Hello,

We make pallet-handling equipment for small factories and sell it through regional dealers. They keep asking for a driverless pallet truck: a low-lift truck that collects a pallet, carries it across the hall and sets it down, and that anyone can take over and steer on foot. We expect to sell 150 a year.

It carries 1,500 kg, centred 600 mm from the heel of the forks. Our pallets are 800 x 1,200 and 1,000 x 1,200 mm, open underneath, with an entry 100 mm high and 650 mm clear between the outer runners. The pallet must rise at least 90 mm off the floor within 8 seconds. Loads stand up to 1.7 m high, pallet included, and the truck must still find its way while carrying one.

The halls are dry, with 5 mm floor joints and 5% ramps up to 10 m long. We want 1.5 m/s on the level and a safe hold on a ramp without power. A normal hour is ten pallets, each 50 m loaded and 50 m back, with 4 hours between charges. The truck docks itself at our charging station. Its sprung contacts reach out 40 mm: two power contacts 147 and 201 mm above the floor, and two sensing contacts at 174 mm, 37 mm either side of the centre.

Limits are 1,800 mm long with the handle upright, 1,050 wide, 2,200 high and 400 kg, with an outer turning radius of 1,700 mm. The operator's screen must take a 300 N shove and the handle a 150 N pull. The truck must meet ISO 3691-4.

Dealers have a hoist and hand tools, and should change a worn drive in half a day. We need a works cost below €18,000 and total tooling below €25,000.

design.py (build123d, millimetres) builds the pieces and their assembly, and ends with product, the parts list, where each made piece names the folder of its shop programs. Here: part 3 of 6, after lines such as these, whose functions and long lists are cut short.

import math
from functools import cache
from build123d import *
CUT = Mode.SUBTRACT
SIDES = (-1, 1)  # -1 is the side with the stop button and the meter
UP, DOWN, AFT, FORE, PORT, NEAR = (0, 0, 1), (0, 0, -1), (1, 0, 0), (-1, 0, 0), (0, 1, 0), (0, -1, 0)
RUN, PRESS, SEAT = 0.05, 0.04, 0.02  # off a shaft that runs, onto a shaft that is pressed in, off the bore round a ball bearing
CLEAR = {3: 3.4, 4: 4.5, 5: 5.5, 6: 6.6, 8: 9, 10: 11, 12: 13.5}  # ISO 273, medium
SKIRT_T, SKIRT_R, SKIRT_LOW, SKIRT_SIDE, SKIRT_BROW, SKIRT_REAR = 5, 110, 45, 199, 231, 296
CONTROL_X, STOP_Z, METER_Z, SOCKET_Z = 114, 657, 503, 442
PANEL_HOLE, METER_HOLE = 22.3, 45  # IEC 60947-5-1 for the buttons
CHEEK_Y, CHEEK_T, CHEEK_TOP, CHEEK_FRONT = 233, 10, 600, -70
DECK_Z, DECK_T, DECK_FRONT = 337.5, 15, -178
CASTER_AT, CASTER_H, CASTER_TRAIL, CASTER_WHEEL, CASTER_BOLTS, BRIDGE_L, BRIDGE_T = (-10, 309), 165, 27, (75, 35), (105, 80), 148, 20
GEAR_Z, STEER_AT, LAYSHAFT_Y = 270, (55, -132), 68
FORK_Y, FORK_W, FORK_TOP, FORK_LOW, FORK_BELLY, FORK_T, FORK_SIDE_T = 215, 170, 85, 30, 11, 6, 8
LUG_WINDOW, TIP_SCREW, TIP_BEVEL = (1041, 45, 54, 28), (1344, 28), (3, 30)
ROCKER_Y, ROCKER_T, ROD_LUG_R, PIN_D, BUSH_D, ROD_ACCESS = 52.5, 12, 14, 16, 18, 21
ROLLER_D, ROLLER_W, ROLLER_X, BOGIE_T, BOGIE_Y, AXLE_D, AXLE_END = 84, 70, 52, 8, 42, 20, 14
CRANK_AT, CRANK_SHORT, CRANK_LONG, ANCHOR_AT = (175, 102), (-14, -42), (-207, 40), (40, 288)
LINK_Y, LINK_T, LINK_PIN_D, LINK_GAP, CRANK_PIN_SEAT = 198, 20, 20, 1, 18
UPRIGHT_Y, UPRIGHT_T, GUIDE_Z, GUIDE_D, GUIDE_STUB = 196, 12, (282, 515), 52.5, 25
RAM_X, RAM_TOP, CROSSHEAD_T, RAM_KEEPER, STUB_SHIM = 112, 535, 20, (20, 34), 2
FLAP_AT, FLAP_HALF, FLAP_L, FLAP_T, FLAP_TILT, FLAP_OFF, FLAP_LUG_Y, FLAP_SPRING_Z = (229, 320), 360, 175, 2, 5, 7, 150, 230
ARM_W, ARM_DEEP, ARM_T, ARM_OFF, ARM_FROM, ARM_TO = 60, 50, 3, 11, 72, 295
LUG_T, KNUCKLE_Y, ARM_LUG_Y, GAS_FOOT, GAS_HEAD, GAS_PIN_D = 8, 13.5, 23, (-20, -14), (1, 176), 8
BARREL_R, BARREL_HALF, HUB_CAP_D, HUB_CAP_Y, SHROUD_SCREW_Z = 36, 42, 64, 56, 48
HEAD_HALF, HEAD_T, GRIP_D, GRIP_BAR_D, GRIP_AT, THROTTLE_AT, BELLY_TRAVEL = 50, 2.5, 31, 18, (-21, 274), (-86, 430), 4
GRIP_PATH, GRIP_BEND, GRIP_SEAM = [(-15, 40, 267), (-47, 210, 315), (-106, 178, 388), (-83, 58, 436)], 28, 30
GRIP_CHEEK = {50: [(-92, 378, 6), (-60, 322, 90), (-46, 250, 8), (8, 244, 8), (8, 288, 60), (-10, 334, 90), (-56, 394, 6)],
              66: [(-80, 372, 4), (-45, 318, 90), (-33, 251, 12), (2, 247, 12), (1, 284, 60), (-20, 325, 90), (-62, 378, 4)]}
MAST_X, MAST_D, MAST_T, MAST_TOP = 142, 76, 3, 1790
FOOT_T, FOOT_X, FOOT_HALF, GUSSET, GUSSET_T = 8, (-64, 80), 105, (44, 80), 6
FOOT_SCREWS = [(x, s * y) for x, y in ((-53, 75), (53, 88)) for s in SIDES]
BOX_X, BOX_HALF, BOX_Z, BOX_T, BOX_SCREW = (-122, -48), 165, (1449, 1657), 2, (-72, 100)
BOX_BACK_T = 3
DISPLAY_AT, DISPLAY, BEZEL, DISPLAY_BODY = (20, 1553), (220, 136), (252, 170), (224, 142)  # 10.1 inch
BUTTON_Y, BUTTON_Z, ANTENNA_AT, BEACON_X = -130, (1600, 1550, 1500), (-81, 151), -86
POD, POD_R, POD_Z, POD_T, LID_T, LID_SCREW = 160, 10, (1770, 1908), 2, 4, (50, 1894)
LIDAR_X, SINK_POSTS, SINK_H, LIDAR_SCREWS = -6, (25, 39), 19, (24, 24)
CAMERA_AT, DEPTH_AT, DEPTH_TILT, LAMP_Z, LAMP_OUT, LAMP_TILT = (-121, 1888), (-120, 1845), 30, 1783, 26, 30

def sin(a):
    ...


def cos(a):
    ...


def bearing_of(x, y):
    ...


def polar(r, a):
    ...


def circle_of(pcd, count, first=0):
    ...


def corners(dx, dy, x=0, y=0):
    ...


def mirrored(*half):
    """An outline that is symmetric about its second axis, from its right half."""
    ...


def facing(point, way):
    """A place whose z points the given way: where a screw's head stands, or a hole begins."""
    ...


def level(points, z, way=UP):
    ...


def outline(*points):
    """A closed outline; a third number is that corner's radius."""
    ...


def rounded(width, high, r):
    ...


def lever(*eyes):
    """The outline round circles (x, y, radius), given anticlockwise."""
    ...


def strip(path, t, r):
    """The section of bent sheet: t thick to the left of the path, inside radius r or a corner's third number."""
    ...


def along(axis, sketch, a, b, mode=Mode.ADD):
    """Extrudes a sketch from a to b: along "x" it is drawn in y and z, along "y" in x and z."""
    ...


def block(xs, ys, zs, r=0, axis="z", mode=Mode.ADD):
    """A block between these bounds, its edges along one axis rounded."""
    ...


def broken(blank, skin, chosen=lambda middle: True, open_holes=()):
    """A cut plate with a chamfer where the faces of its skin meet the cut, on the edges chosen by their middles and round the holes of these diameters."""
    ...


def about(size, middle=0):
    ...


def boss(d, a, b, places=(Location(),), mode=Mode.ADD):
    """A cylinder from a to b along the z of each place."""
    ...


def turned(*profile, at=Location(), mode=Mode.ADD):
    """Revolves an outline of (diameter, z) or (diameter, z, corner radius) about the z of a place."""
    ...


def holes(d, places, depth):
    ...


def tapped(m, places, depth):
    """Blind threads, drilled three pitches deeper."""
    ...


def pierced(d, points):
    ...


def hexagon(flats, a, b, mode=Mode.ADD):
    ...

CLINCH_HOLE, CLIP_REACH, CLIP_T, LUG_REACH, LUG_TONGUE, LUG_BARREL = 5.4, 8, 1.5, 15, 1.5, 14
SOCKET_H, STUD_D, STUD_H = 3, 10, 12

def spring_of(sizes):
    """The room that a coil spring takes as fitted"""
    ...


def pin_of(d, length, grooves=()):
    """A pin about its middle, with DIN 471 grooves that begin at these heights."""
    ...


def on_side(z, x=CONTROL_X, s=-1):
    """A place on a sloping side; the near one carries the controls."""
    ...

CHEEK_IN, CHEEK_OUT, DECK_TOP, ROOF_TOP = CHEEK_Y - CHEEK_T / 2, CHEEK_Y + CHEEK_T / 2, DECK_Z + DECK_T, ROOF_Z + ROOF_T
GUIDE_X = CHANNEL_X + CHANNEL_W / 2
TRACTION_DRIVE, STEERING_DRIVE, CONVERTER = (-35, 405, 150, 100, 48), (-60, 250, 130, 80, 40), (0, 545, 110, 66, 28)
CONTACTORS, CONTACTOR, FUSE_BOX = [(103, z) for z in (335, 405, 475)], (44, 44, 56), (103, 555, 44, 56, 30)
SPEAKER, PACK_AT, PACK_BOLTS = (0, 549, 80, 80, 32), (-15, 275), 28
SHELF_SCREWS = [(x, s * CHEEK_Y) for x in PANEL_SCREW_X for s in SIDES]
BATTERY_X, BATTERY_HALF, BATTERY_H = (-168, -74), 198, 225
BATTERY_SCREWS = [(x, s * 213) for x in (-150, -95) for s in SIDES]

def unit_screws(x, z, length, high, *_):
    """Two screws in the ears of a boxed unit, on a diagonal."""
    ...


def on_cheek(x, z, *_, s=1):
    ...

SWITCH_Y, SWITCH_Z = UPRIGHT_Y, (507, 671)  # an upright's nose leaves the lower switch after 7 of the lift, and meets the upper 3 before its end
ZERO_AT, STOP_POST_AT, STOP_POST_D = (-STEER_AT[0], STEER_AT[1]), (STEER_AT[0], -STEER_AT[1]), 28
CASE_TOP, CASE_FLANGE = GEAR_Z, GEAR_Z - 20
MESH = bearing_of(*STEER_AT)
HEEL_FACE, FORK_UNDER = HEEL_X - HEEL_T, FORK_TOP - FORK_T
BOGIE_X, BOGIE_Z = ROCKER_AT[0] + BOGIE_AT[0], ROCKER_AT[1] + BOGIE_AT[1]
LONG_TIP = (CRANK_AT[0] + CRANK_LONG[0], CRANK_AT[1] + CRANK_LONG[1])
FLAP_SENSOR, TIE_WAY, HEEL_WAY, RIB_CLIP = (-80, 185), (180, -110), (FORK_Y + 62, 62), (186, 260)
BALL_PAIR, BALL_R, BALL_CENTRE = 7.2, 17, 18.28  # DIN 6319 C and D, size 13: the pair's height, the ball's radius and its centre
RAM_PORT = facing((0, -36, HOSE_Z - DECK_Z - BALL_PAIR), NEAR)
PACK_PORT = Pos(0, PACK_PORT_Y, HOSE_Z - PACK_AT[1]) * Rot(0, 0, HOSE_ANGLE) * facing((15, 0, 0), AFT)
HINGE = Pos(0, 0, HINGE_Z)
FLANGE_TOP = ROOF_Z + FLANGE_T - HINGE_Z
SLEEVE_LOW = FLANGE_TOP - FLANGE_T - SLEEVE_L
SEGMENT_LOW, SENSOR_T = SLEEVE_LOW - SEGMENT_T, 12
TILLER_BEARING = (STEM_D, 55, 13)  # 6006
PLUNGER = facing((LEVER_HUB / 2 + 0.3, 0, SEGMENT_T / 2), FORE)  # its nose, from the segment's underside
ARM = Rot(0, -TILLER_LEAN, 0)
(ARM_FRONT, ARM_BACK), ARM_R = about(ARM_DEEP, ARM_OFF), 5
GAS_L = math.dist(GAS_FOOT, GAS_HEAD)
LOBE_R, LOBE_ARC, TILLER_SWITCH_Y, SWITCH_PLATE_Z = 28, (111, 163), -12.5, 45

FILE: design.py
def make_hinge_stop_pin():
    return pin_of(GAS_PIN_D + PRESS, 2 * ARM_LUG_Y + LUG_T)


def make_gas_spring_pin():
    return pin_of(GAS_PIN_D + PRESS, ARM_W)


HINGE_HALF = BARREL_HALF + 1


def make_hinge_pin():
    with BuildPart() as part:
        add(pin_of(PIN_D - RUN, 2 * HINGE_HALF))
        tapped(6, [facing((0, 0, s * HINGE_HALF), (0, 0, s)) for s in SIDES], 12)
        holes(3, [facing((PIN_D / 2, 0, s * KNUCKLE_Y), AFT) for s in SIDES], PIN_D)
    return part.part


def make_hub_cap():
    high = HUB_CAP_Y - HINGE_HALF
    with BuildPart() as part:
        turned((CLEAR[6], 0), (HUB_CAP_D, 0), (HUB_CAP_D, high, 6), (30, high), (26, high - 2), (18, high - 2), (18, 5), (CLEAR[6], 5))
    return part.part


def shroud_body(wall):
    """The barrel over the hinge and its neck, along the arm."""
    rows = [(0, -33, 35, 39), (22, -28.5, 38, 38), (44, -21, 39.8, 35.5), (66, -17.8, 39.6, 33.8), (90, -17.2, 39.2, 33.2)]
    with BuildPart(mode=Mode.PRIVATE) as part:
        for z, front, back, half in rows:
            with BuildSketch(Plane.XY.offset(z + (wall if z == rows[-1][0] else 0))):
                with Locations(((front + back) / 2, 0)):
                    RectangleRounded(back - front - 2 * wall, 2 * (half - wall), 8 - wall)
        loft()
        turned((0, wall - BARREL_HALF), (2 * (BARREL_R - wall), wall - BARREL_HALF, 5 - wall), (2 * (BARREL_R - wall), BARREL_HALF - wall, 5 - wall), (0, BARREL_HALF - wall), at=facing((0, 0, 0), PORT))
    return part.part


SHROUD_SCREWS = [facing((ARM_FRONT + 1, s * ARM_LUG_Y, SHROUD_SCREW_Z), FORE) for s in SIDES]
SHROUD_BACK_SCREW = facing((ARM_BACK + 3.5, 0, ARM_FROM + 9), AFT)


@cache
def shroud():
    with BuildPart() as part:
        add(shroud_body(0))
        add(shroud_body(2.8), mode=CUT)
        holes(PIN_D + 0.6, [facing((0, BARREL_HALF, 0), PORT)], 2 * BARREL_HALF)
        along("y", outline((0, 0), polar(60, 158), polar(60, 230), polar(60, 296)), -31, 31, CUT)
    return part.part


def make_front_shroud():
    with BuildPart() as part:
        add(shroud())
        boss(12, -5, 5, SHROUD_SCREWS)
        block((-0.1, 60), about(100), (-50, 100), mode=CUT)
        holes(CLEAR[4], SHROUD_SCREWS, 5)
        boss(9, 0, 15, SHROUD_SCREWS, CUT)
    return part.part


def make_rear_shroud():
    with BuildPart() as part:
        add(shroud())
        boss(12, -3.5, 0, [SHROUD_BACK_SCREW])
        block((-60, 0.1), about(100), (-50, 100), mode=CUT)
        holes(CLEAR[3], [SHROUD_BACK_SCREW], 4)
        boss(13, 0, 5, [SHROUD_BACK_SCREW], CUT)
    return part.part


def make_gas_rod():
    with BuildPart() as part:
        boss(15, -9, 9, [facing((0, 0, 0), PORT)])
        turned((0, 5), (8, 5), (8, 117), (14.9, 117), (14.9, 127), (0, 127))
        boss(8.1, -9, 9, [facing((0, 0, 0), PORT)], CUT)
    return part.part


def make_gas_tube():
    with BuildPart() as part:
        boss(15, -4, 4, [facing((0, 0, GAS_L), PORT)])
        boss(8, GAS_L - 14, GAS_L - 5)
        turned((8.1, 105), (18, 105), (18, GAS_L - 12), (0, GAS_L - 12), (0, 165), (15, 165), (15, 115), (8.1, 115))
        boss(8.1, -5, 5, [facing((0, 0, GAS_L), PORT)], CUT)
    return part.part


# Tiller head: upright, about the hinge

BELLY = facing((-118, 0, 452), (-cos(37), 0, sin(37)))
KEYPAD = facing((-17.5, 0, 370.5), (cos(24), 0, sin(24)))
DIAL = facing((-112.5, 0, 334), (-cos(16), 0, -sin(16)))
KEYPAD = Location(Plane(KEYPAD.position, x_dir=PORT, z_dir=KEYPAD.z_axis.direction))  # its y runs up the head's back
DIAL = Location(Plane(DIAL.position, x_dir=NEAR, z_dir=DIAL.z_axis.direction))  # its y runs up the key panel
BELLY = Location(Plane(BELLY.position, x_dir=NEAR, z_dir=BELLY.z_axis.direction))
THROTTLE = facing((THROTTLE_AT[0], 0, THROTTLE_AT[1]), PORT)
# The grips sit on a fixed axle. The paddles turn on it, tied by a rod that swings in slots and turns the sensor
GRIP_AXLE_D, AXLE_PAD, TIE_D, TIE_R, TIE_ANGLE = 12, (46, 6), 6, 15, 143
THROTTLE_Y, THROTTLE_TURN, TIE_AT = (HEAD_HALF + 2, 74), 25, polar(TIE_R, TIE_ANGLE)
GRIP_AXLE_HALF, TIE_HALF = THROTTLE_Y[1] + 15.5, THROTTLE_Y[1] - 4
THROTTLE_GAP, GRIP_AXLE_PLAY = 1, 0.5  # from a paddle to its grip, and from the axle's end to the floor of the grip's hole
THROTTLE_SCREWS = [polar(15, TIE_ANGLE + s * 90) for s in SIDES]
HEAD = Pos(GRIP_AT[0], 0, GRIP_AT[1]) * Rot(0, -28, 0)
GRIP_BAR = facing((GRIP_AT[0], 0, GRIP_AT[1]), PORT)
TILLER_BOARD, TILLER_HOLES, TILLER_BOARD_DEEP = (64, 60), corners(27, 25), 44
TILLER_BOARD_AT = KEYPAD * Pos(0, -8, -TILLER_BOARD_DEEP)
TILLER_PLUGS = {"bus": (0, -25), "arm switch": (-14, -25), "key panel": (0, -17), "belly switch": (-14, 24), "safety": (-14, 18), "throttle": (14, 25),
                "button 1": (-24, -4), "button 2": (24, -4), "button 3": (0, 26)}
KEYS = [TILLER_BOARD_AT * Pos(*TILLER_PLUGS[f"button {n}"], TILLER_BOARD_DEEP) for n in (1, 2, 3)]
LID_SCREWS = [KEYPAD * Pos(s * 39, y) for s in SIDES for y in (-32, 30)]
DIAL_SCREWS = [DIAL * Pos(s * 31, 47) for s in SIDES]
KEY_SWITCH_AT, READOUT_AT = DIAL * Pos(0, -36), DIAL * Pos(0, 8)
READOUT, READOUT_Y = (32, 13), (-7, 11)
BELLY_SCREWS = [(s * 20, 0) for s in SIDES]
# The belly button slides on two shoulder screws, whose tubes are too long to lock wherever it is pushed
BELLY_GUIDES, GUIDE_TUBE, GUIDE_SCREW = [(s * 16, -25) for s in SIDES], (14, 60, 2), (8, 80, 6, 11)  # a tube's diameter, depth and height; a screw's shoulder and thread
BELLY_HALF, BELLY_BOSS, BELLY_PUSH, BELLY_OVERRUN, INSERT = HEAD_HALF, GUIDE_SCREW[1] - GUIDE_TUBE[1], 23, 1, (6, 7, 12)
BELLY_SPRING = dict(wire=0.7, outer=11, active_coils=5, free_length=26, fitted_length=BELLY_BOSS - GUIDE_TUBE[2])
GRIP_BAR_OUT, GRIP_SCREW_Y = 28, HEAD_HALF + 9
GRIP_SCREWS = {s: facing((GRIP_AT[0] + 15, s * GRIP_SCREW_Y, GRIP_AT[1]), AFT) for s in SIDES}


def head_outline(wall):
    top = [(BELLY * Pos(0, v, 0)).position for v in (-38, 38)]
    side = outline((-50, 246, 8), (12, 240, 8), (12, 290, 90), (2, 327), (-37, 414, 90), (-76, 462), (top[1].X, top[1].Z), (top[0].X, top[0].Z), (-94, 372, 90), (-56, 312, 80))
    with BuildSketch(mode=Mode.PRIVATE) as sketch:
        add(side)
        if wall:
            offset(amount=-wall)
    return sketch.sketch


@cache
def head_body(wall):
    with BuildPart(mode=Mode.PRIVATE) as part:
        along("y", head_outline(wall), wall - HEAD_HALF, HEAD_HALF - wall)
        if not wall:
            rims = [e for f in part.faces().filter_by(Axis.Y) for e in f.edges()]
            fillet([e for e in rims if (BELLY.inverse() * Pos(e.center())).position.Z < -1], 5)
    return part.part


def lid_region(gap):
    """The part of the head's back that lifts off, in the keypad's frame."""
    return Plane.YZ.location * outline((-56 - gap, 20), (-56 - gap, -12 - gap), (55, -12 - gap), (104 + gap, -30 - gap), (104 + gap, 20))


def tie_slot(width):
    """The room in which the throttle's rod swings."""
    with BuildSketch(mode=Mode.PRIVATE) as sketch:
        SlotArc(Edge.make_circle(TIE_R, start_angle=TIE_ANGLE - THROTTLE_TURN, end_angle=TIE_ANGLE + THROTTLE_TURN), width)
    return sketch.sketch

def head_shell():
    with BuildPart(mode=Mode.PRIVATE) as part:
        add(head_body(0))
        add(head_body(HEAD_T), mode=CUT)
        boss(GRIP_BAR_D + 7, -HEAD_HALF + 1, HEAD_HALF - 1, [GRIP_BAR])
        boss(8, -8, -1, [BELLY * Pos(*p) for p in BELLY_SCREWS])
        for s in SIDES:
            boss(AXLE_PAD[0], s * (HEAD_HALF - AXLE_PAD[1]), s * (HEAD_HALF - 1), [THROTTLE])
        for x, y in BELLY_GUIDES:
            extrude(BELLY * Pos(x, y - 15, -1) * rounded(3, 30, 0), 1 - GUIDE_TUBE[1])
        with Locations(ARM):
            with Locations((ARM_OFF, 0, 272)):
                Box(ARM_DEEP + 7, ARM_W + 7, 46)
            with Locations((ARM_OFF, 0, 260)):
                Box(ARM_DEEP + 0.5, ARM_W + 0.5, 2 * (ARM_TO - 260) + 2, mode=CUT)
        boss(10, -50, -12.2, LID_SCREWS)
        for s in SIDES:
            for y in (-32, 30):
                extrude(KEYPAD * Pos(s * 43.5, y, -12.2) * rounded(9, 6, 0), -38)
        boss(8, -40, 0, [TILLER_BOARD_AT * Pos(*p) for p in TILLER_HOLES])
        boss(9, -38, -15, DIAL_SCREWS)
        add(head_body(0), mode=Mode.INTERSECT)
        extrude(KEYPAD * lid_region(0.5), HEAD_HALF + 1, both=True, mode=CUT)
        extrude(BELLY * Pos(0, -1.5) * rounded(90, 65, 10), 10)
        extrude(BELLY * Pos(0, -1.5) * rounded(90 - 2 * HEAD_T, 65 - 2 * HEAD_T, 10 - HEAD_T), 10, mode=CUT)
        boss(GUIDE_TUBE[0], -GUIDE_TUBE[1], GUIDE_TUBE[2], [BELLY * Pos(*p) for p in BELLY_GUIDES])
        boss(GUIDE_SCREW[0] + 0.4, -GUIDE_TUBE[1], GUIDE_TUBE[2], [BELLY * Pos(*p) for p in BELLY_GUIDES], CUT)
        boss(GRIP_BAR_D + 0.3, -60, 60, [GRIP_BAR], CUT)
        boss(GRIP_AXLE_D + 0.2, -60, 60, [THROTTLE], CUT)
        extrude(THROTTLE * tie_slot(TIE_D + 2), 60, both=True, mode=CUT)
        holes(2.8, [p * Pos(0, 0, -12.2) for p in LID_SCREWS], 14)
        holes(2.3, [TILLER_BOARD_AT * Pos(*p) for p in TILLER_HOLES], 10)
        holes(2.8, DIAL_SCREWS, 35)
        holes(2.3, [BELLY * Pos(*p) for p in BELLY_SCREWS], 8)
        holes(8, [BELLY * Pos(0, -21)], HEAD_T + 3)
        holes(CLEAR[3], [THROTTLE * Pos(*p, HEAD_HALF) for p in THROTTLE_SCREWS], AXLE_PAD[1])
        holes(14, [DIAL * Pos(0, -20, -20)], 34)
    return part.part


def as_printed(shape):
    """A piece of the head as it is printed, upright along the head's length."""
    with BuildPart() as part:
        add(HEAD.inverse() * shape)
    return part.part


def make_tiller_head():
    return as_printed(head_shell())


def make_head_lid():
    """About the middle of the keypad."""
    local = KEYPAD.inverse()
    screws = [local * p for p in LID_SCREWS]
    with BuildPart() as part:
        add(local * head_body(0))
        add(local * head_body(HEAD_T), mode=CUT)
        extrude(lid_region(0), HEAD_HALF + 1, both=True, mode=Mode.INTERSECT)
        boss(10, -12.2, -2, screws)
        holes(3.9, screws, 13)
        boss(7.5, -5, 2, screws, CUT)
        boss(16.3, -6, 2, [local * p for p in KEYS], CUT)
    return part.part


def dial_body(wall):
    with BuildPart(mode=Mode.PRIVATE) as part:
        for z, low, high, half_low, half_high in ((-wall, -57, 57, 43, 39), (-60, -80, 64, 45, 44)):
            with BuildSketch(Plane.XY.offset(z)):
                add(outline(*mirrored((half_low - wall, low + wall, 7 - wall), (half_high - wall, high - wall, 7 - wall))))
        loft()
        if not wall:
            fillet(part.faces().sort_by(Axis.Z)[-1].edges(), 3)
    return part.part


def make_key_panel():
    """About the middle of its face."""
    local = DIAL.inverse()
    screws = [local * p for p in DIAL_SCREWS]
    with BuildPart() as part:
        add(dial_body(0))
        add(dial_body(HEAD_T), mode=CUT)
        boss(9, -25, -2, screws)
        extrude(local * (Plane.XZ * head_outline(0)), HEAD_HALF, both=True, mode=CUT)
        holes(3.9, screws, 30)
        holes(16.3, [local * KEY_SWITCH_AT], 3)
        extrude(local * READOUT_AT * rounded(38.4, 42.4, 0), -3, mode=CUT)
    return part.part


def make_readout():
    with BuildPart() as part:
        block(about(46), about(52), (0, 1.5), 3)
        block(about(38), about(42), (-12, 0))
        for y in READOUT_Y:
            block(about(READOUT[0]), about(READOUT[1], y), (1, 1.5), mode=CUT)
    return part.part


def make_readout_glass():
    with BuildPart() as part:
        block(about(READOUT[0]), about(READOUT[1]), (1, 1.4))
    return part.part


def belly_body(wall):
    with BuildPart(mode=Mode.PRIVATE) as part:
        for x, crown in ((wall - BELLY_HALF, -wall), (0, 4 - wall), (BELLY_HALF - wall, -wall)):
            with BuildSketch(Plane.YZ.offset(x)):
                add(outline((-39 - crown, BELLY_TRAVEL - wall), (42 + crown, BELLY_TRAVEL - wall), (40 + crown, 17 + crown, 10 - wall), (0, 35 + crown, 60 - wall), (-36 - crown, 35 + crown, 16 - wall)))
        loft()
        fillet([e for f in part.faces().filter_by(Axis.X) for e in f.edges() if e.center().Z > BELLY_TRAVEL + 1], 6 - wall)
    return part.part


def make_belly_button():
    with BuildPart(mode=Mode.PRIVATE) as room:
        add(belly_body(3))
        boss(16, BELLY_PUSH, 40, mode=CUT)
        boss(13, BELLY_BOSS, 40, level(BELLY_GUIDES, 0), CUT)
    with BuildPart() as part:
        add(belly_body(0))
        add(room.part, mode=CUT)
        holes(INSERT[1], level(BELLY_GUIDES, BELLY_BOSS, DOWN), INSERT[2] + 1)
    return part.part


def make_belly_spring():
    return spring_of(BELLY_SPRING)


def make_belly_switch():
    with BuildPart() as part:
        block(about(28), about(24), (0, 12), 3)
        block(about(50), about(12), (0, 3), 3)
        holes(3.2, level(BELLY_SCREWS, 3), 3)
        turned((0, 2 - BELLY_OVERRUN), (14.1, 2 - BELLY_OVERRUN), (14.1, 9), (10.1, 9), (10.1, 12), (0, 12), mode=CUT)
    return part.part


def make_belly_plunger():
    with BuildPart() as part:
        turned((0, 2 + BELLY_TRAVEL), (14, 2 + BELLY_TRAVEL), (14, 9), (10, 9), (10, BELLY_PUSH, 2), (0, BELLY_PUSH))
    return part.part


def throttle_of(s):
    """About its axle, with x along the truck's."""
    with BuildPart() as part:
        for y, ears, saddle in ((THROTTLE_Y[0], 1, 34), (sum(THROTTLE_Y) / 2, 0.98, 28), (THROTTLE_Y[1], 0.92, 19)):
            with BuildSketch(Plane.XZ.offset(-s * y)):
                add(outline((-6, -27, 15), (37 * ears, 15, 2), (10, saddle, 20), (-16, saddle - 1, 20), (-43 * ears, 18, 2)))
        loft()
        boss(GRIP_AXLE_D + 0.4, s * THROTTLE_Y[0], s * THROTTLE_Y[1], [facing((0, 0, 0), PORT)], CUT)
        boss(TIE_D + 0.2, s * THROTTLE_Y[0], s * TIE_HALF, [facing((0, 0, 0), PORT) * Pos(*TIE_AT)], CUT)
    return part.part


def make_near_throttle():
    return throttle_of(-1)


def make_far_throttle():
    return throttle_of(1)


def make_grip_axle():
    return pin_of(GRIP_AXLE_D, 2 * GRIP_AXLE_HALF)


def make_throttle_rod():
    return pin_of(TIE_D, 2 * TIE_HALF)


def make_throttle_sensor():
    with BuildPart() as part:
        along("z", lever((0, 0, 19), (*polar(5, TIE_ANGLE), 18.5)), -14, 0)
        boss(22.1, -14, 0, mode=CUT)
        along("z", tie_slot(10.04), -14, 0, CUT)
        holes(3, level(THROTTLE_SCREWS, 0), 9)
    return part.part


def make_throttle_rotor():
    with BuildPart() as part:
        boss(22, -14, -0.2)
        boss(10, -14, -0.2, [Pos(*TIE_AT)])
        boss(GRIP_AXLE_D + 0.6, -14, 0, mode=CUT)
        boss(TIE_D + 0.1, -14, 0, [Pos(*TIE_AT)], CUT)
    return part.part


def loop_point(s, k):
    x, y, z = GRIP_PATH[k]
    return Vector(x, s * y, z)


def elbow(s, k):
    """The lower (1) or upper (2) corner of a loop: x runs along the outer leg, and the leg to the head lies in the xy plane."""
    outer, inner = [loop_point(s, n) - loop_point(s, k) for n in (3 - k, 3 * k - 3)]
    return Location(Plane(loop_point(s, k), x_dir=outer, z_dir=outer.cross(inner)))


def elbow_tube(k, d, outer, short):
    """Round a corner, from a place on its outer leg to a length short of the head."""
    end = (elbow(1, k).inverse() * Pos(loop_point(1, 3 * k - 3))).position
    with BuildPart(mode=Mode.PRIVATE) as part:
        with BuildLine() as path:
            FilletPolyline((outer, 0, 0), (0, 0, 0), end - end.normalized() * short, radius=GRIP_BEND)
        with BuildSketch(Plane.YZ.offset(outer)):
            Circle(d / 2)
        sweep(path=path.line)
        if d == GRIP_D:
            chamfer(part.faces().filter_by(Axis.X).sort_by_distance((outer, 0, 0))[0].edges(), 0.8)
    return part.part


GUARD_FROM, GUARD_BORE, SPIGOT_D, SPIGOT_L = 46, GRIP_D - 2 * HEAD_T, GRIP_D - 2 * HEAD_T - 0.3, 22

CORE_L, CORE_BORE, LOOP_SCREW = 100, 14, facing((GRIP_D / 2 - 1, 45, 0), AFT)  # the cheek's core runs up the hand guard to its screw


def guard_root(s):
    return facing(loop_point(s, 0), loop_point(s, 1) - loop_point(s, 0))


def make_hand_guard():
    with BuildPart() as part:
        add(elbow_tube(1, GRIP_D, GRIP_SEAM, GUARD_FROM))
        add(elbow_tube(1, GUARD_BORE, GRIP_SEAM - 1.5, GUARD_FROM - 1), mode=CUT)
        turned((0, 0), (SPIGOT_D, 0), (SPIGOT_D, SPIGOT_L - 1), (SPIGOT_D - 2, SPIGOT_L), (0, SPIGOT_L), at=facing((GRIP_SEAM, 0, 0), AFT))
        boss(SPIGOT_D - 6, -2, SPIGOT_L, [facing((GRIP_SEAM, 0, 0), AFT)], CUT)
        boss(9, 0, 2, [LOOP_SCREW], CUT)
        holes(3.2, [LOOP_SCREW], HEAD_T)
    return part.part


def grip_of(s):
    """Hollow, and glued over the hand guard's end; its other end sits on the grip axle."""
    seam, local = math.dist(*GRIP_PATH[1:3]) - GRIP_SEAM, elbow(s, 2).inverse()
    end = local * facing((THROTTLE_AT[0], s * (THROTTLE_Y[1] + THROTTLE_GAP), THROTTLE_AT[1]), (0, -s, 0))
    with BuildPart() as part:
        add(elbow_tube(2, GRIP_D, seam, 0))
        add(elbow_tube(2, GUARD_BORE, seam + 1, 42), mode=CUT)
        add(elbow_tube(2, 6, seam, 28), mode=CUT)
        boss(2 * GRIP_D, 0, 30, [end], CUT)
        holes(GRIP_AXLE_D + 0.2, [end], GRIP_AXLE_HALF + GRIP_AXLE_PLAY - THROTTLE_Y[1] - THROTTLE_GAP)
    return part.part


def make_near_grip():
    return grip_of(-1)


def make_far_grip():
    return grip_of(1)


def cheek_of(s):
    with BuildPart(mode=Mode.PRIVATE) as part:
        for y, corners_of_cheek in GRIP_CHEEK.items():
            with BuildSketch(Plane.XZ.offset(-s * y)):
                add(outline(*corners_of_cheek))
        loft()
        turned((0, 17), (GRIP_D, 17), (GRIP_D, GUARD_FROM), (SPIGOT_D, GUARD_FROM), (SPIGOT_D, GUARD_FROM + CORE_L - 1), (SPIGOT_D - 2, GUARD_FROM + CORE_L),
               (CORE_BORE, GUARD_FROM + CORE_L), (CORE_BORE, GUARD_FROM + 5), (0, GUARD_FROM + 5), at=guard_root(s))
        holes(2.3, [elbow(s, 1) * LOOP_SCREW], GRIP_D / 2 - 3)
        with BuildSketch(mode=Mode.PRIVATE) as pocket:
            add(outline(*GRIP_CHEEK[max(GRIP_CHEEK)]))
            offset(amount=-1)
            add(outline((-40, 240), (20, 240), (20, 286), (-15, 298), (-45, 298)), mode=CUT)
        along("y", pocket.sketch, s * HEAD_HALF, s * (max(GRIP_CHEEK) - 5), CUT)
        holes(GRIP_BAR_D + 0.3, [facing((GRIP_AT[0], s * HEAD_HALF, GRIP_AT[1]), (0, -s, 0))], GRIP_BAR_OUT + 1)
        holes(CLEAR[5], [GRIP_SCREWS[s]], 10)
        boss(10, 0, 20, [GRIP_SCREWS[s]], CUT)
    return part.part


def make_near_cheek():
    return as_printed(cheek_of(-1))


def make_far_cheek():
    return as_printed(cheek_of(1))


def make_grip_bar():
    with BuildPart() as part:
        add(pin_of(GRIP_BAR_D, 2 * (HEAD_HALF + GRIP_BAR_OUT)))
        holes(5, [facing((GRIP_BAR_D / 2, 0, s * GRIP_SCREW_Y), AFT) for s in SIDES], GRIP_BAR_D)
    return part.part


def make_tiller_board():
    with BuildPart() as part:
        with BuildSketch():
            RectangleRounded(*TILLER_BOARD, 3)
            pierced(3.2, TILLER_HOLES)
        extrude(amount=1.6)
    return part.part


# Mast: x is from the tube's axis, z from the floor

MAST = Pos(MAST_X, 0, 0)
FOOT_TOP = ROOF_TOP + FOOT_T
BOX_MID = sum(BOX_Z) / 2
SADDLE_Z = (BOX_MID - 70, BOX_MID + 70)


def make_mast_tube():
    with BuildPart() as part:
        boss(MAST_D, 0, MAST_TOP - FOOT_TOP)
        boss(MAST_D - 2 * MAST_T, 0, MAST_TOP - FOOT_TOP, mode=CUT)
        holes(24, [facing((-MAST_D / 2, 0, BOX_MID - FOOT_TOP), FORE)], 10)
    return part.part


def make_mast_bush():
    """Covers the tube's upper edge, over which the head's cables run."""
    bore = MAST_D - 2 * MAST_T
    with BuildPart() as part:
        turned((bore - 3, -8), (bore - 1, -8), (bore + 0.2, -6), (bore + 0.2, 0), (MAST_D, 0), (MAST_D, 2, 1), (bore - 3, 2, 1))
    return part.part


def make_mast_foot():
    with BuildPart() as part:
        with BuildSketch():
            add(outline(*[(x, y, 2) for x, y in ((FOOT_X[0], -FOOT_HALF), (FOOT_X[1], -FOOT_HALF), (FOOT_X[1], FOOT_HALF), (FOOT_X[0], FOOT_HALF))]))
            Circle(MAST_D / 2 - MAST_T + 1, mode=CUT)
            pierced(CLEAR[8], FOOT_SCREWS)
            pierced(4, [(x, s * 64) for x in (-15, 30) for s in SIDES])
        extrude(amount=FOOT_T)
    return part.part


def make_mast_gusset():
    with BuildPart() as part:
        with BuildSketch(Plane.XZ):
            add(outline((0, 0), (GUSSET[0] - 2, 0), (GUSSET[0] - 2, 3), (3, GUSSET[1]), (0, GUSSET[1])))
        extrude(amount=GUSSET_T / 2, both=True)
    return part.part


def make_box_saddle():
    with BuildPart() as part:
        with BuildSketch():
            add(outline((BOX_X[1], -60), (BOX_X[1] + 6, -60), (-22, -36), (-22, 36), (BOX_X[1] + 6, 60), (BOX_X[1], 60)))
            Circle(MAST_D / 2 + 0.1, mode=CUT)
        extrude(amount=SKIRT_T / 2, both=True)
    return part.part


# Screen box: heights from its middle

BOX_H = (BOX_Z[1] - BOX_Z[0]) / 2
BOX = MAST * Pos(0, 0, BOX_MID)
BOX_SCREWS = [facing((BOX_SCREW[0], s * BOX_SCREW[1], k * BOX_H), (0, 0, k)) for k in SIDES for s in SIDES]
BUTTONS = [facing((BOX_X[0], BUTTON_Y, z - BOX_MID), FORE) for z in BUTTON_Z]
ANTENNAS = level([(ANTENNA_AT[0], s * ANTENNA_AT[1]) for s in SIDES], BOX_H)
BEACON = Pos(BEACON_X, 0, BOX_H)
DISPLAY_PLACE = facing((BOX_X[0], DISPLAY_AT[0], DISPLAY_AT[1] - BOX_MID), FORE)
DISPLAY_STUDS = corners(DISPLAY[0] / 2 - 20, DISPLAY_BODY[1] / 2 + 8)


def make_screen_box():
    with BuildPart() as part:
        along("y", strip([(BOX_X[1], BOX_H), (BOX_X[0], BOX_H), (BOX_X[0], -BOX_H), (BOX_X[1], -BOX_H)], BOX_T, 1), *about(2 * BOX_HALF))
        extrude(DISPLAY_PLACE * rounded(DISPLAY_BODY[0] + 1, DISPLAY_BODY[1] + 1, 2), -BOX_T, mode=CUT)
        holes(CLEAR[4], [DISPLAY_PLACE * Pos(*p) for p in DISPLAY_STUDS], BOX_T)
        holes(PANEL_HOLE, [*BUTTONS, BEACON], BOX_T)
        holes(6.5, ANTENNAS, BOX_T)  # SMA
        holes(CLEAR[3], BOX_SCREWS, BOX_T)
    return part.part


def make_box_side():
    with BuildPart() as part:
        with BuildSketch(Plane.XZ):
            add(outline((BOX_X[1], BOX_H - BOX_T), (BOX_X[0] + BOX_T, BOX_H - BOX_T, 1), (BOX_X[0] + BOX_T, BOX_T - BOX_H, 1), (BOX_X[1], BOX_T - BOX_H)))
        extrude(amount=BOX_T / 2, both=True)
    return part.part


def box_back_blank():
    inside, reach = BOX_H - BOX_T - 0.1, BOX_SCREW[0] - 8
    with BuildPart() as part:
        along("y", strip([(reach, -inside), (BOX_X[1], -inside), (BOX_X[1], inside), (reach, inside)], BOX_BACK_T, BOX_BACK_T), *about(2 * (BOX_HALF - BOX_T) - 1))
        for a, b in ((-BOX_HALF, -BOX_SCREW[1] - 20), (20 - BOX_SCREW[1], BOX_SCREW[1] - 20), (BOX_SCREW[1] + 20, BOX_HALF)):
            block((reach - 1, BOX_X[1] - 14), (a, b), about(2 * BOX_H), mode=CUT)
        holes(3, BOX_SCREWS, BOX_T + BOX_BACK_T + 1)
        holes(24, [facing((BOX_X[1], 0, 0), AFT)], BOX_BACK_T)
    return part.part


def make_box_back():
    return broken(box_back_blank(), Plane.YZ, lambda middle: middle.X > BOX_X[1] - 1 and abs(middle.Z) < 1)


def make_display():
    with BuildPart() as part:
        block(about(BEZEL[0]), about(BEZEL[1]), (0, 2.5), 10)
        block(about(DISPLAY_BODY[0]), about(DISPLAY_BODY[1]), (-34, 0), 3)
        boss(4, -10, 0, level(DISPLAY_STUDS, 0))
        block(about(DISPLAY[0] + 2.4), about(DISPLAY[1] + 2.4), (1, 2.5), mode=CUT)
    return part.part


def make_display_glass():
    with BuildPart() as part:
        block(about(DISPLAY[0]), about(DISPLAY[1]), (1, 2.2))
    return part.part


@cache
def make_button_body(m, collar, high, deep):
    """A panel device's collar, threaded barrel and contact block."""
    with BuildPart() as part:
        turned((0, -deep), (m - 2, -deep), (m - 2, -14), (m, -14), (m, 0), (collar, 0), (collar, high, 1), (0, high))
    return part.part


def make_stop_head():
    with BuildPart() as part:
        turned((0, 11), (26, 11), (26, 15), (40, 18, 1), (40, 26, 4), (0, 28))
    return part.part


def make_selector_knob():
    with BuildPart() as part:
        boss(24, 11, 13)
        block(about(8), about(27), (13, 25), 3)
    return part.part


def make_start_cap():
    with BuildPart() as part:
        turned((0, 13), (24, 13), (24, 17, 1.5), (0, 17))
    return part.part


def make_key_knob():
    with BuildPart() as part:
        turned((0, 6), (20, 6), (18, 11, 2), (0, 11))
        block(about(5), about(20), (11, 20), 2)
    return part.part


def make_antenna_socket():
    with BuildPart() as part:
        turned((0, -12), (6.35, -12), (6.35, 0), (12, 0), (13, 10), (0, 10))
    return part.part


def make_antenna():
    with BuildPart() as part:
        turned((0, 10), (13, 10), (13, 26), (12, 26), (12, 28), (13, 28), (13, 44), (17, 47), (15, 168, 4), (0, 168))
    return part.part


def make_beacon_base():
    with BuildPart() as part:
        turned((0, -16), (22, -16), (22, 0), (74, 0), (75, 22), (0, 22))
        boss(5, 0, 8, level(circle_of(76, 20), 0), CUT)
    return part.part


def make_beacon_dome():
    with BuildPart() as part:
        turned((70, 22), (75, 22), (75, 38, 4), (36, 50, 20), (0, 50), (0, 47.5), (35, 47.5, 18), (70, 36, 2))
    return part.part


# Sensor head

POD_FRONT = -POD / 2
POD_SCREWS = [facing((k * LID_SCREW[0], s * POD / 2, LID_SCREW[1]), (0, s, 0)) for s in SIDES for k in SIDES]
LAMPS = [Rot(0, 0, a) * Pos(POD_FRONT, 0, LAMP_Z) for a in (0, 90, 270)]  # each looks along its own -x
LAMP_SCREWS = [facing((0, s * 14, 0), FORE) for s in SIDES]
BRACKET_HALF, CAMERA_SCREWS_Z, DEPTH_SCREWS = 40, (-13, 0, 13), ((-4, 8), (5, -7))
BRACKET_SCREWS = [facing((POD_FRONT, s * 20, z), FORE) for z in (CAMERA_AT[1], DEPTH_AT[1] + 4) for s in SIDES]
CAMERA_WAY, CAMERA_WAYS = 16, [facing((POD_FRONT, 0, z), FORE) for z in (CAMERA_AT[1], DEPTH_AT[1] + 4)]  # an RJ45 plug passes
POD_WAYS = [lamp * facing((0, 0, 0), FORE) for lamp in LAMPS]
CLINCHED = [*BRACKET_SCREWS, *[lamp * p for lamp in LAMPS for p in LAMP_SCREWS]]
POD_BACK = POD / 2 - POD_R - 14


def make_pod_shell():
    with BuildPart() as part:
        along("z", strip([(POD_BACK, POD / 2), (POD_FRONT, POD / 2), (POD_FRONT, -POD / 2), (POD_BACK, -POD / 2)], POD_T, POD_R - POD_T), *POD_Z)
        holes(CLEAR[3], POD_SCREWS, POD_T)
        holes(CLINCH_HOLE, CLINCHED, POD_T)
        holes(8, POD_WAYS, POD_T)
        holes(CAMERA_WAY, CAMERA_WAYS, POD_T)
        holes(8, [facing((-60, s * POD / 2, 1869), (0, s, 0)) for s in SIDES], POD_T)
    return part.part


def make_pod_back():
    with BuildPart() as part:
        along("z", strip([(POD_BACK, -POD / 2), (POD / 2, -POD / 2), (POD / 2, POD / 2), (POD_BACK, POD / 2)], POD_T, POD_R - POD_T), *POD_Z)
        holes(8, [facing((64, s * POD / 2, 1869), (0, s, 0)) for s in SIDES], POD_T)
    return part.part


def make_pod_floor():
    with BuildPart() as part:
        with BuildSketch():
            RectangleRounded(POD - 2 * POD_T, POD - 2 * POD_T, POD_R - POD_T)
            Circle(MAST_D / 2 + 0.15, mode=CUT)
        extrude(amount=LID_T)
    return part.part


SINK_SCREWS = corners(*SINK_POSTS, LIDAR_X)
LIDAR_WAY = (58, 0)
SINK, SINK_POST, FIN_T, FIN_TIP, FIN_ROOT, FIN_Y = (62, 90), 12, 2, 4, 14, range(-27, 28, 6)


def make_pod_lid():
    with BuildPart() as part:
        with BuildSketch():
            RectangleRounded(POD - 2 * POD_T - 0.4, POD - 2 * POD_T - 0.4, POD_R - POD_T)
            pierced(4, SINK_SCREWS + corners(68, 39))
            pierced(14, [LIDAR_WAY])
        extrude(amount=-LID_T)
    return part.part


def make_lid_flange():
    with BuildPart() as part:
        with BuildSketch(Plane.XZ):
            add(outline(*mirrored((LID_SCREW[0] + 8, -9, 3), (LID_SCREW[0] + 8, POD_Z[1] - LID_T - LID_SCREW[1]))))
            pierced(3, [(s * LID_SCREW[0], 0) for s in SIDES])
        extrude(amount=LID_T / 2, both=True)
    return part.part


def make_lidar_sink():
    """A finned plate on four posts."""
    with BuildPart() as part:
        block(about(SINK[0]), about(SINK[1]), (FIN_ROOT, SINK_H))
        for x, y in corners(*SINK_POSTS):
            block(about(SINK_POST, x), about(SINK_POST, y), (0, FIN_ROOT))
        for y in FIN_Y:
            block(about(SINK[0]), about(FIN_T, y), (FIN_TIP, FIN_ROOT))
        holes(CLEAR[4], level(corners(*SINK_POSTS), SINK_H), SINK_H)
        holes(3, level(corners(*LIDAR_SCREWS), SINK_H), SINK_H)
    return part.part


def make_lidar_base():
    with BuildPart() as part:
        block(about(60), about(60), (0, 11), 7)
        with BuildSketch():
            for way in (0, 90, 180, 270):
                with Locations(Rot(0, 0, way) * Pos(30, 0)), GridLocations(0, 6, 1, 6):
                    Rectangle(6, 3)
        extrude(amount=8, mode=CUT)
        boss(7, 26, 42, [facing((0, 0, 6), AFT)])
        holes(CLEAR[3], level(corners(*LIDAR_SCREWS), 11), 11)
    return part.part


def make_lidar_window():
    with BuildPart() as part:
        turned((0, 11), (58, 11), (58, 14), (52, 16), (48, 66, 21), (0, 66))
    return part.part


def camera_bracket(reach, high, screws):
    """A fork on the head's front; its origin is the camera's."""
    back = POD_FRONT - reach
    with BuildPart() as part:
        along("z", strip([(-14, -BRACKET_HALF), (back, -BRACKET_HALF), (back, BRACKET_HALF), (-14, BRACKET_HALF)], POD_T, POD_T), *high)
        holes(CLEAR[3], [facing((x, s * BRACKET_HALF, z), (0, s, 0)) for s in SIDES for x, z in screws], POD_T)
        holes(CLEAR[4], [facing((back, s * 20, sum(high) / 2), AFT) for s in SIDES], POD_T)
        holes(CAMERA_WAY, [facing((back, 0, sum(high) / 2), AFT)], POD_T)
    return part.part


def make_camera_bracket():
    return camera_bracket(CAMERA_AT[0], (-19, 19), [(0, z) for z in CAMERA_SCREWS_Z])


def make_depth_bracket():
    return camera_bracket(DEPTH_AT[0], (-13, 21), DEPTH_SCREWS)


CAMERA_LAMPS = [facing((-27, y, z), FORE) for y, z in corners(17, 9)]


def make_camera():
    half = BRACKET_HALF - POD_T
    with BuildPart() as part:
        along("y", outline((-30, -16), (16, -18, 2), (16, 20, 2), (-12, 20, 60), (-38, 16), (-38, 14.5), (-30, 14)), -half, half)
        block((-31, -27), about(2 * half - 6), (-14, 13), mode=CUT)
        boss(10, 0, 2.5, [facing((-27, 0, 0), FORE)])
        holes(3, [facing((0, s * half, z), (0, s, 0)) for s in SIDES for z in CAMERA_SCREWS_Z], 8)
    return part.part


def make_camera_lamp():
    with BuildPart() as part:
        turned((0, 0), (8, 0), (8, 2.5, 2), (0, 2.5))
    return part.part


def make_depth_camera():
    half, eye = BRACKET_HALF - POD_T, Rot(0, -DEPTH_TILT, 0)
    with BuildPart() as part:
        along("y", Rot(0, 0, DEPTH_TILT) * outline((-55, -2, 2), (-20, -2), (-16, -13, 3), (8, -13, 3), (8, 13, 3), (-16, 13), (-16, 22, 2), (-55, 22, 2)), -half, half)
        for y, width in ((14, 34), (-20, 22)):
            extrude(eye * facing((-55, y, 10), FORE) * rounded(width, 14, 2), -1.5, mode=CUT)
        holes(3, [facing((x, s * half, z), (0, s, 0)) for s in SIDES for x, z in DEPTH_SCREWS], 8)
    return part.part


LAMP_HALF = 25
LAMP_EYE = Pos(-LAMP_OUT, 0, 0) * Rot(0, -LAMP_TILT, 0) * facing((0, 0, 10), FORE)
LAMP_PIVOTS = [facing((-LAMP_OUT + 6, s * (LAMP_HALF + POD_T), 0), (0, s, 0)) for s in SIDES]


def make_lamp_fork():
    with BuildPart() as part:
        y = LAMP_HALF + POD_T
        along("z", strip([(-LAMP_OUT - 2, -y), (0, -y), (0, y), (-LAMP_OUT - 2, y)], POD_T, POD_T), -10, 10)
        holes(CLEAR[4], LAMP_PIVOTS, POD_T)
        boss(CLEAR[4], 0, POD_T, LAMP_SCREWS, CUT)
        boss(8, 0, POD_T, [facing((0, 0, 0), FORE)], CUT)
    return part.part


def make_lamp_body():
    with BuildPart() as part:
        for z, width, high, y in ((-13, 2 * LAMP_HALF, 34, 2), (10, 2 * LAMP_HALF, 56, -2), (18, 60, 58, -2), (42, 62, 40, 0)):
            with BuildSketch(Plane(LAMP_EYE * Pos(0, y, z))):
                RectangleRounded(width, high, 3 + z / 4 if z > 10 else 4)
        loft(ruled=True)
        extrude(LAMP_EYE * Pos(0, 0, 42) * rounded(57, 35, 13), -2, mode=CUT)
        holes(4, [p * Pos(0, 0, -POD_T) for p in LAMP_PIVOTS], 8)
    return part.part


def make_lamp_lens():
    with BuildPart() as part:
        extrude(LAMP_EYE * Pos(0, 0, 40) * rounded(57, 35, 13), 2.5)
    return part.part


# Controls on the side

def make_meter():
    with BuildPart() as part:
        turned((0, -40), (METER_HOLE - 3, -40), (METER_HOLE - 3, -14), (METER_HOLE - 1, -14), (METER_HOLE - 1, 0), (55, 0), (53, 7, 1.5), (48, 7), (48, 6), (0, 6))
    return part.part


def make_meter_glass():
    with BuildPart() as part:
        boss(48, 6, 6.8)
        for y in (-9, 9):
            block(about(28), about(7, y), (6.5, 6.8), mode=CUT)
    return part.part


def make_charging_socket():
    with BuildPart() as part:
        hexagon(37, 0, 5)
        turned((0, -28), (20, -28), (20, -14), (22, -14), (22, 0), (0, 0))
    return part.part


def make_socket_cap():
    with BuildPart() as part:
        turned((0, 5), (33, 5), (33, 19, 1.5), (5, 19), (5, 21), (0, 21))
    return part.part


ISOLATOR_STUDS = [facing((s * 11, 0, -40), DOWN) for s in SIDES]


def make_isolator():
    with BuildPart() as part:
        turned((0, -40), (METER_HOLE - 3, -40), (METER_HOLE - 3, -14), (METER_HOLE - 1, -14), (METER_HOLE - 1, 0), (55, 0), (53, 5, 1.5), (0, 5))
        boss(STUD_D, 0, STUD_H, ISOLATOR_STUDS)
    return part.part


def make_isolator_knob():
    with BuildPart() as part:
        boss(44, 5, 9)
        block(about(10), about(42), (9, 24), 4)
    return part.part


# Battery and electrical units

SHELF_T, SHELF_X = 4, (-128, 70)
SHELF_TOP = CHEEK_TOP + SHELF_T
# Units on the shelf: the middle's x and y, length, width, height
COMPUTER, SAFETY, NETWORK = (-18, 150, 130, 100, 50), (-8, -186, 100, 62, 45), (-98, 0, 36, 90, 28)
SHELF_UNIT_SCREWS = [p for unit in (COMPUTER, SAFETY, NETWORK) for p in unit_screws(*unit)]
IO_BOARD, IO_AT, IO_STAND = (130, 84), (-20, -100), 10
IO_HOLES = corners(IO_BOARD[0] / 2 - 5, IO_BOARD[1] / 2 - 5)
IO_PLUGS = {
    **{name: (x, 32) for name, x in {"network": -50, "computer": -42, "charging pads": -22, "valve": -12, "speaker": -2, "steering zero": 8, "tiller": 20, "lift low": 32, "supply": 44}.items()},
    **{name: (56, 22 - 10 * k) for k, name in enumerate(("angle sensor", "lift high", "far fork", "pallet", "near fork", "meter"))},
    **{name: (x, -32) for name, x in {"projector 3": -16, "projector 2": -4, "projector 1": 8, "safety": 20, "beacon": 44}.items()},
}


def make_electrical_shelf():
    with BuildPart() as part:
        with BuildSketch():
            half = [(SHELF_X[0], 190, 10), (CHEEK_FRONT - 10, CHEEK_OUT + 2, 10), (SHELF_X[1], CHEEK_OUT + 2, 4)]
            add(outline(*half, *[(c[0], -c[1], *c[2:]) for c in reversed(half)]))
            RectangleRounded(100, 90, 15, mode=CUT)
            with Locations((-5, 75)):
                SlotOverall(110, 24, mode=CUT)
            pierced(CLEAR[5], SHELF_SCREWS)
            pierced(4, SHELF_UNIT_SCREWS)
            pierced(4.2, [(IO_AT[0] + x, IO_AT[1] + y) for x, y in IO_HOLES])
        extrude(amount=SHELF_T)
    return part.part


# Cased units: place, size, fins
UNITS = {
    **{name: (on_cheek(*unit), unit[2:], fins) for name, unit, fins in (("traction", TRACTION_DRIVE, 9), ("steering", STEERING_DRIVE, 7), ("converter", CONVERTER, 5), ("fuses", FUSE_BOX, 0))},
    **{name: (on_cheek(*at), CONTACTOR, 0) for name, at in zip(("charging contactor", "pump contactor", "main contactor"), CONTACTORS)},
    **{name: (Pos(*unit[:2], SHELF_TOP), unit[2:], fins) for name, unit, fins in (("computer", COMPUTER, 11), ("safety", SAFETY, 0), ("network", NETWORK, 0))},
    "speaker": (on_cheek(*SPEAKER, s=-1), SPEAKER[2:], 7),
}

# Their keyed sockets: the lead's diameter, the side of the case, the place along that side and the height
SOCKETS = {
    "traction": {"battery": (8, NEAR, -65, 24), "converter": (4, NEAR, -50, 12), "brake": (5, NEAR, 1, 24), "socket": (4, NEAR, 11, 10), **{f"phase {k}": (7, NEAR, 19 + 10 * k, 34) for k in range(3)},
                 "safety": (6, NEAR, 50, 10), "encoder": (5, NEAR, 59, 24), "pump": (6, NEAR, 67, 36), "minus": (8, PORT, -35, 23), "plus": (8, PORT, -20, 23), "bus": (6, PORT, 5, 17), "bar": (8, FORE, 5, 34)},
    "steering": {"minus": (8, NEAR, -10, 23), "plus": (8, NEAR, 5, 23), "bus": (6, NEAR, 30, 17), "motor": (8, NEAR, -45, 18)},
    "converter": {"plus": (6, AFT, -17, 12), "minus": (4, FORE, 10, 12), "24 V": (6, PORT, -24, 12), "key": (3, PORT, 36, 12)},
    "fuses": {"converter": (6, FORE, -7, 12)},
    **{name: {"coil": (5, FORE, 2, 18), "above": (5, NEAR, 0, 14), "below": (5, PORT, 0, 14)} for name in UNITS if "contactor" in name},
    "computer": {"supply": (6, NEAR, -44, 30), "network": (5, FORE, -25, 14), "battery": (4, FORE, 25, 14), "antenna 1": (3, AFT, -40, 36), "antenna 2": (3, AFT, -20, 36)},
    "safety": {"bumper": (4, AFT, -24, 16), "near scanner": (6, AFT, -12, 16), "coils": (5, AFT, 0, 16), "drives": (6, AFT, 12, 16), "far scanner": (6, AFT, 24, 16), "key": (3, AFT, -24, 34),
               "side stop": (5, AFT, -12, 34), "mast stop": (6, AFT, 0, 34), "speed": (5, AFT, 12, 34), "angle": (5, AFT, 24, 34), "supply": (6, PORT, 8, 30), "tiller": (5, PORT, -22, 38)},
    "network": {"supply": (4, NEAR, -2, 20), "computer": (5, PORT, -6, 14), "display": (6, AFT, 27, 16), "lidar": (6, AFT, 15, 16), "camera": (5, AFT, -18, 18), "depth": (5, AFT, -30, 18)},
    "speaker": {"sound": (4, NEAR, -12, 16)},
}
# The studs for cable lugs on their faces
STUDS = {
    "traction": {"plus": (63, -42)},
    "fuses": dict(zip(("socket", "pump out", "pump in", "battery", "charging", "main"), [(x, y) for x in (-11, 11) for y in (-19, 0, 19)])),
    **{name: {"out": (-11, 0), "in": (11, 0)} for name in UNITS if "contactor" in name},
}


def socket_of(unit, name):
    (length, width, _), (_, side, place, high) = UNITS[unit][1], SOCKETS[unit][name]
    return facing((side[0] * length / 2 or place, side[1] * width / 2 or place, high), side)


def make_boxed_unit(unit):
    """A cased unit on a base with two ears."""
    _, (length, width, high), fins = UNITS[unit]
    with BuildPart() as part:
        block(about(length), about(width), (0, high), 3)
        for x, y in unit_screws(0, 0, length, width):
            block(about(18, x - math.copysign(3, x)), about(14, y), (0, 3), 2)
        holes(CLEAR[4], level(unit_screws(0, 0, length, width), 3), 3)
        for k in range(fins):
            block(about(length), about(4, (k - (fins - 1) / 2) * 8), (high - 8, high), mode=CUT)
        for name, (d, *_) in SOCKETS[unit].items():
            boss(d + 2.5, -2, SOCKET_H, [socket_of(unit, name)])
        for at in STUDS.get(unit, {}).values():
            boss(STUD_D, high, high + STUD_H, [Pos(*at)])
    return part.part


def make_battery():
    with BuildPart() as part:
        block(BATTERY_X, about(2 * BATTERY_HALF), (0, BATTERY_H), 8)
        block((BATTERY_X[0] + 6, BATTERY_X[1] - 6), about(2 * CHEEK_IN - 6), (0, 3), 4)
        block((-130, -95), (BATTERY_HALF, BATTERY_HALF + 14), (150, 200), 3, "y")
        holes(CLEAR[6], level(BATTERY_SCREWS, 3), 3)
    return part.part


def make_io_board():
    with BuildPart() as part:
        with BuildSketch():
            RectangleRounded(*IO_BOARD, 3)
            pierced(3.2, IO_HOLES)
        extrude(amount=1.6)
    return part.part


# Where the pieces stand

def across(x, y, z, s=1):
    """A place whose z runs across the truck."""
    return facing((x, y, z), (0, s, 0))


def paired(places):
    """Both forks' copies of places given from a fork's middle."""
    return [Pos(0, s * FORK_Y, 0) * p for s in SIDES for p in places]


def nuts_of(place, near, far, high=4):
    """Two thin nuts on a barrel, one each side of a plate."""
    return [place * Pos(0, 0, near - high), place * Pos(0, 0, far)]


ORIGIN = Location()
CASTERS = [Pos(CASTER_AT[0], s * CASTER_AT[1], 0) for s in SIDES]
STEERING = Pos(*STEER_AT, DECK_Z)
PINION = STEERING * Rot(0, 0, MESH + 180)
RAM = Pos(RAM_X, 0, DECK_Z + BALL_PAIR)
BALL_SEATS = [Pos(RAM_X, 0, DECK_Z), facing((RAM_X, 0, RAM_TOP), DOWN)]
PACK = Pos(PACK_AT[0], -CHEEK_OUT, PACK_AT[1])
HOSE_ENDS = [RAM * RAM_PORT, PACK * PACK_PORT]
CRANK = Pos(CRANK_AT[0], 0, CRANK_AT[1])
LINKS = [Pos((LONG_TIP[0] + ANCHOR_AT[0]) / 2, s * LINK_Y, (LONG_TIP[1] + ANCHOR_AT[1]) / 2) * Rot(0, -bearing_of(ANCHOR_AT[0] - LONG_TIP[0], ANCHOR_AT[1] - LONG_TIP[1]), 0) for s in SIDES]
CRANK_PINS = [across(LONG_TIP[0], s * (LINK_Y - LINK_T / 2 - LINK_GAP), LONG_TIP[1], s) for s in SIDES]
ANCHOR_BOSSES = [across(ANCHOR_AT[0], s * CHEEK_IN, ANCHOR_AT[1], s) for s in SIDES]
ANCHOR_PINS = [across(ANCHOR_AT[0], s * (LINK_Y + LINK_T / 2 + LINK_GAP), ANCHOR_AT[1], -s) for s in SIDES]
GUIDES = [across(GUIDE_X, s * (UPRIGHT_Y + UPRIGHT_T / 2), z, s) for s in SIDES for z in GUIDE_Z]
ROLLERS = paired([across(BOGIE_X + k * ROLLER_X, 0, BOGIE_Z) for k in SIDES])
ROLLER_BEARINGS = [p * Pos(0, 0, z) for p in ROLLERS for z in (-ROLLER_W / 2, ROLLER_W / 2 - 14)]
TIPS = paired([Pos(TIP_SCREW[0], 0, FORK_UNDER)])
ZERO_SWITCH = Pos(*ZERO_AT, CASE_FLANGE + 14)
LIFT_SWITCHES = [facing((GUIDE_X - 22.5, SWITCH_Y, z), FORE) for z in SWITCH_Z]
FLAP_SWITCH = facing((FLAP_AT[0] + FLAP_OFF - 2, *FLAP_SENSOR), FORE)
ARM_SWITCH = HINGE * ARM * Pos(0, TILLER_SWITCH_Y, LOBE_R + 1)
GAS = HINGE * Pos(GAS_FOOT[0], 0, GAS_FOOT[1]) * Rot(0, 90 - bearing_of(GAS_HEAD[0] - GAS_FOOT[0], GAS_HEAD[1] - GAS_FOOT[1]), 0)
TILLER_BEARINGS = [HINGE * Pos(0, 0, z) for z in (SLEEVE_LOW, FLANGE_TOP - TILLER_BEARING[2])]
DETENT = HINGE * Pos(0, 0, SEGMENT_LOW) * PLUNGER
THROTTLE_SENSOR = HINGE * THROTTLE * Pos(0, 0, HEAD_HALF - AXLE_PAD[1])
BELLY_SPRINGS = [HINGE * BELLY * p for p in level(BELLY_GUIDES, GUIDE_TUBE[2])]
STOPS = [on_side(STOP_Z), BOX * BUTTONS[0]]
CAMERA, DEPTH = (MAST * Pos(at[0], 0, at[1]) for at in (CAMERA_AT, DEPTH_AT))
LIDAR = MAST * Pos(LIDAR_X, 0, POD_Z[1] + SINK_H)
PANEL_NUTS = [p * Pos(0, 0, -BOX_T - 3) for p in (on_side(STOP_Z), on_side(SOCKET_Z), *[BOX * b for b in (*BUTTONS, BEACON)])]
IO_PLACES = [(IO_AT[0] + x, IO_AT[1] + y) for x, y in IO_HOLES]
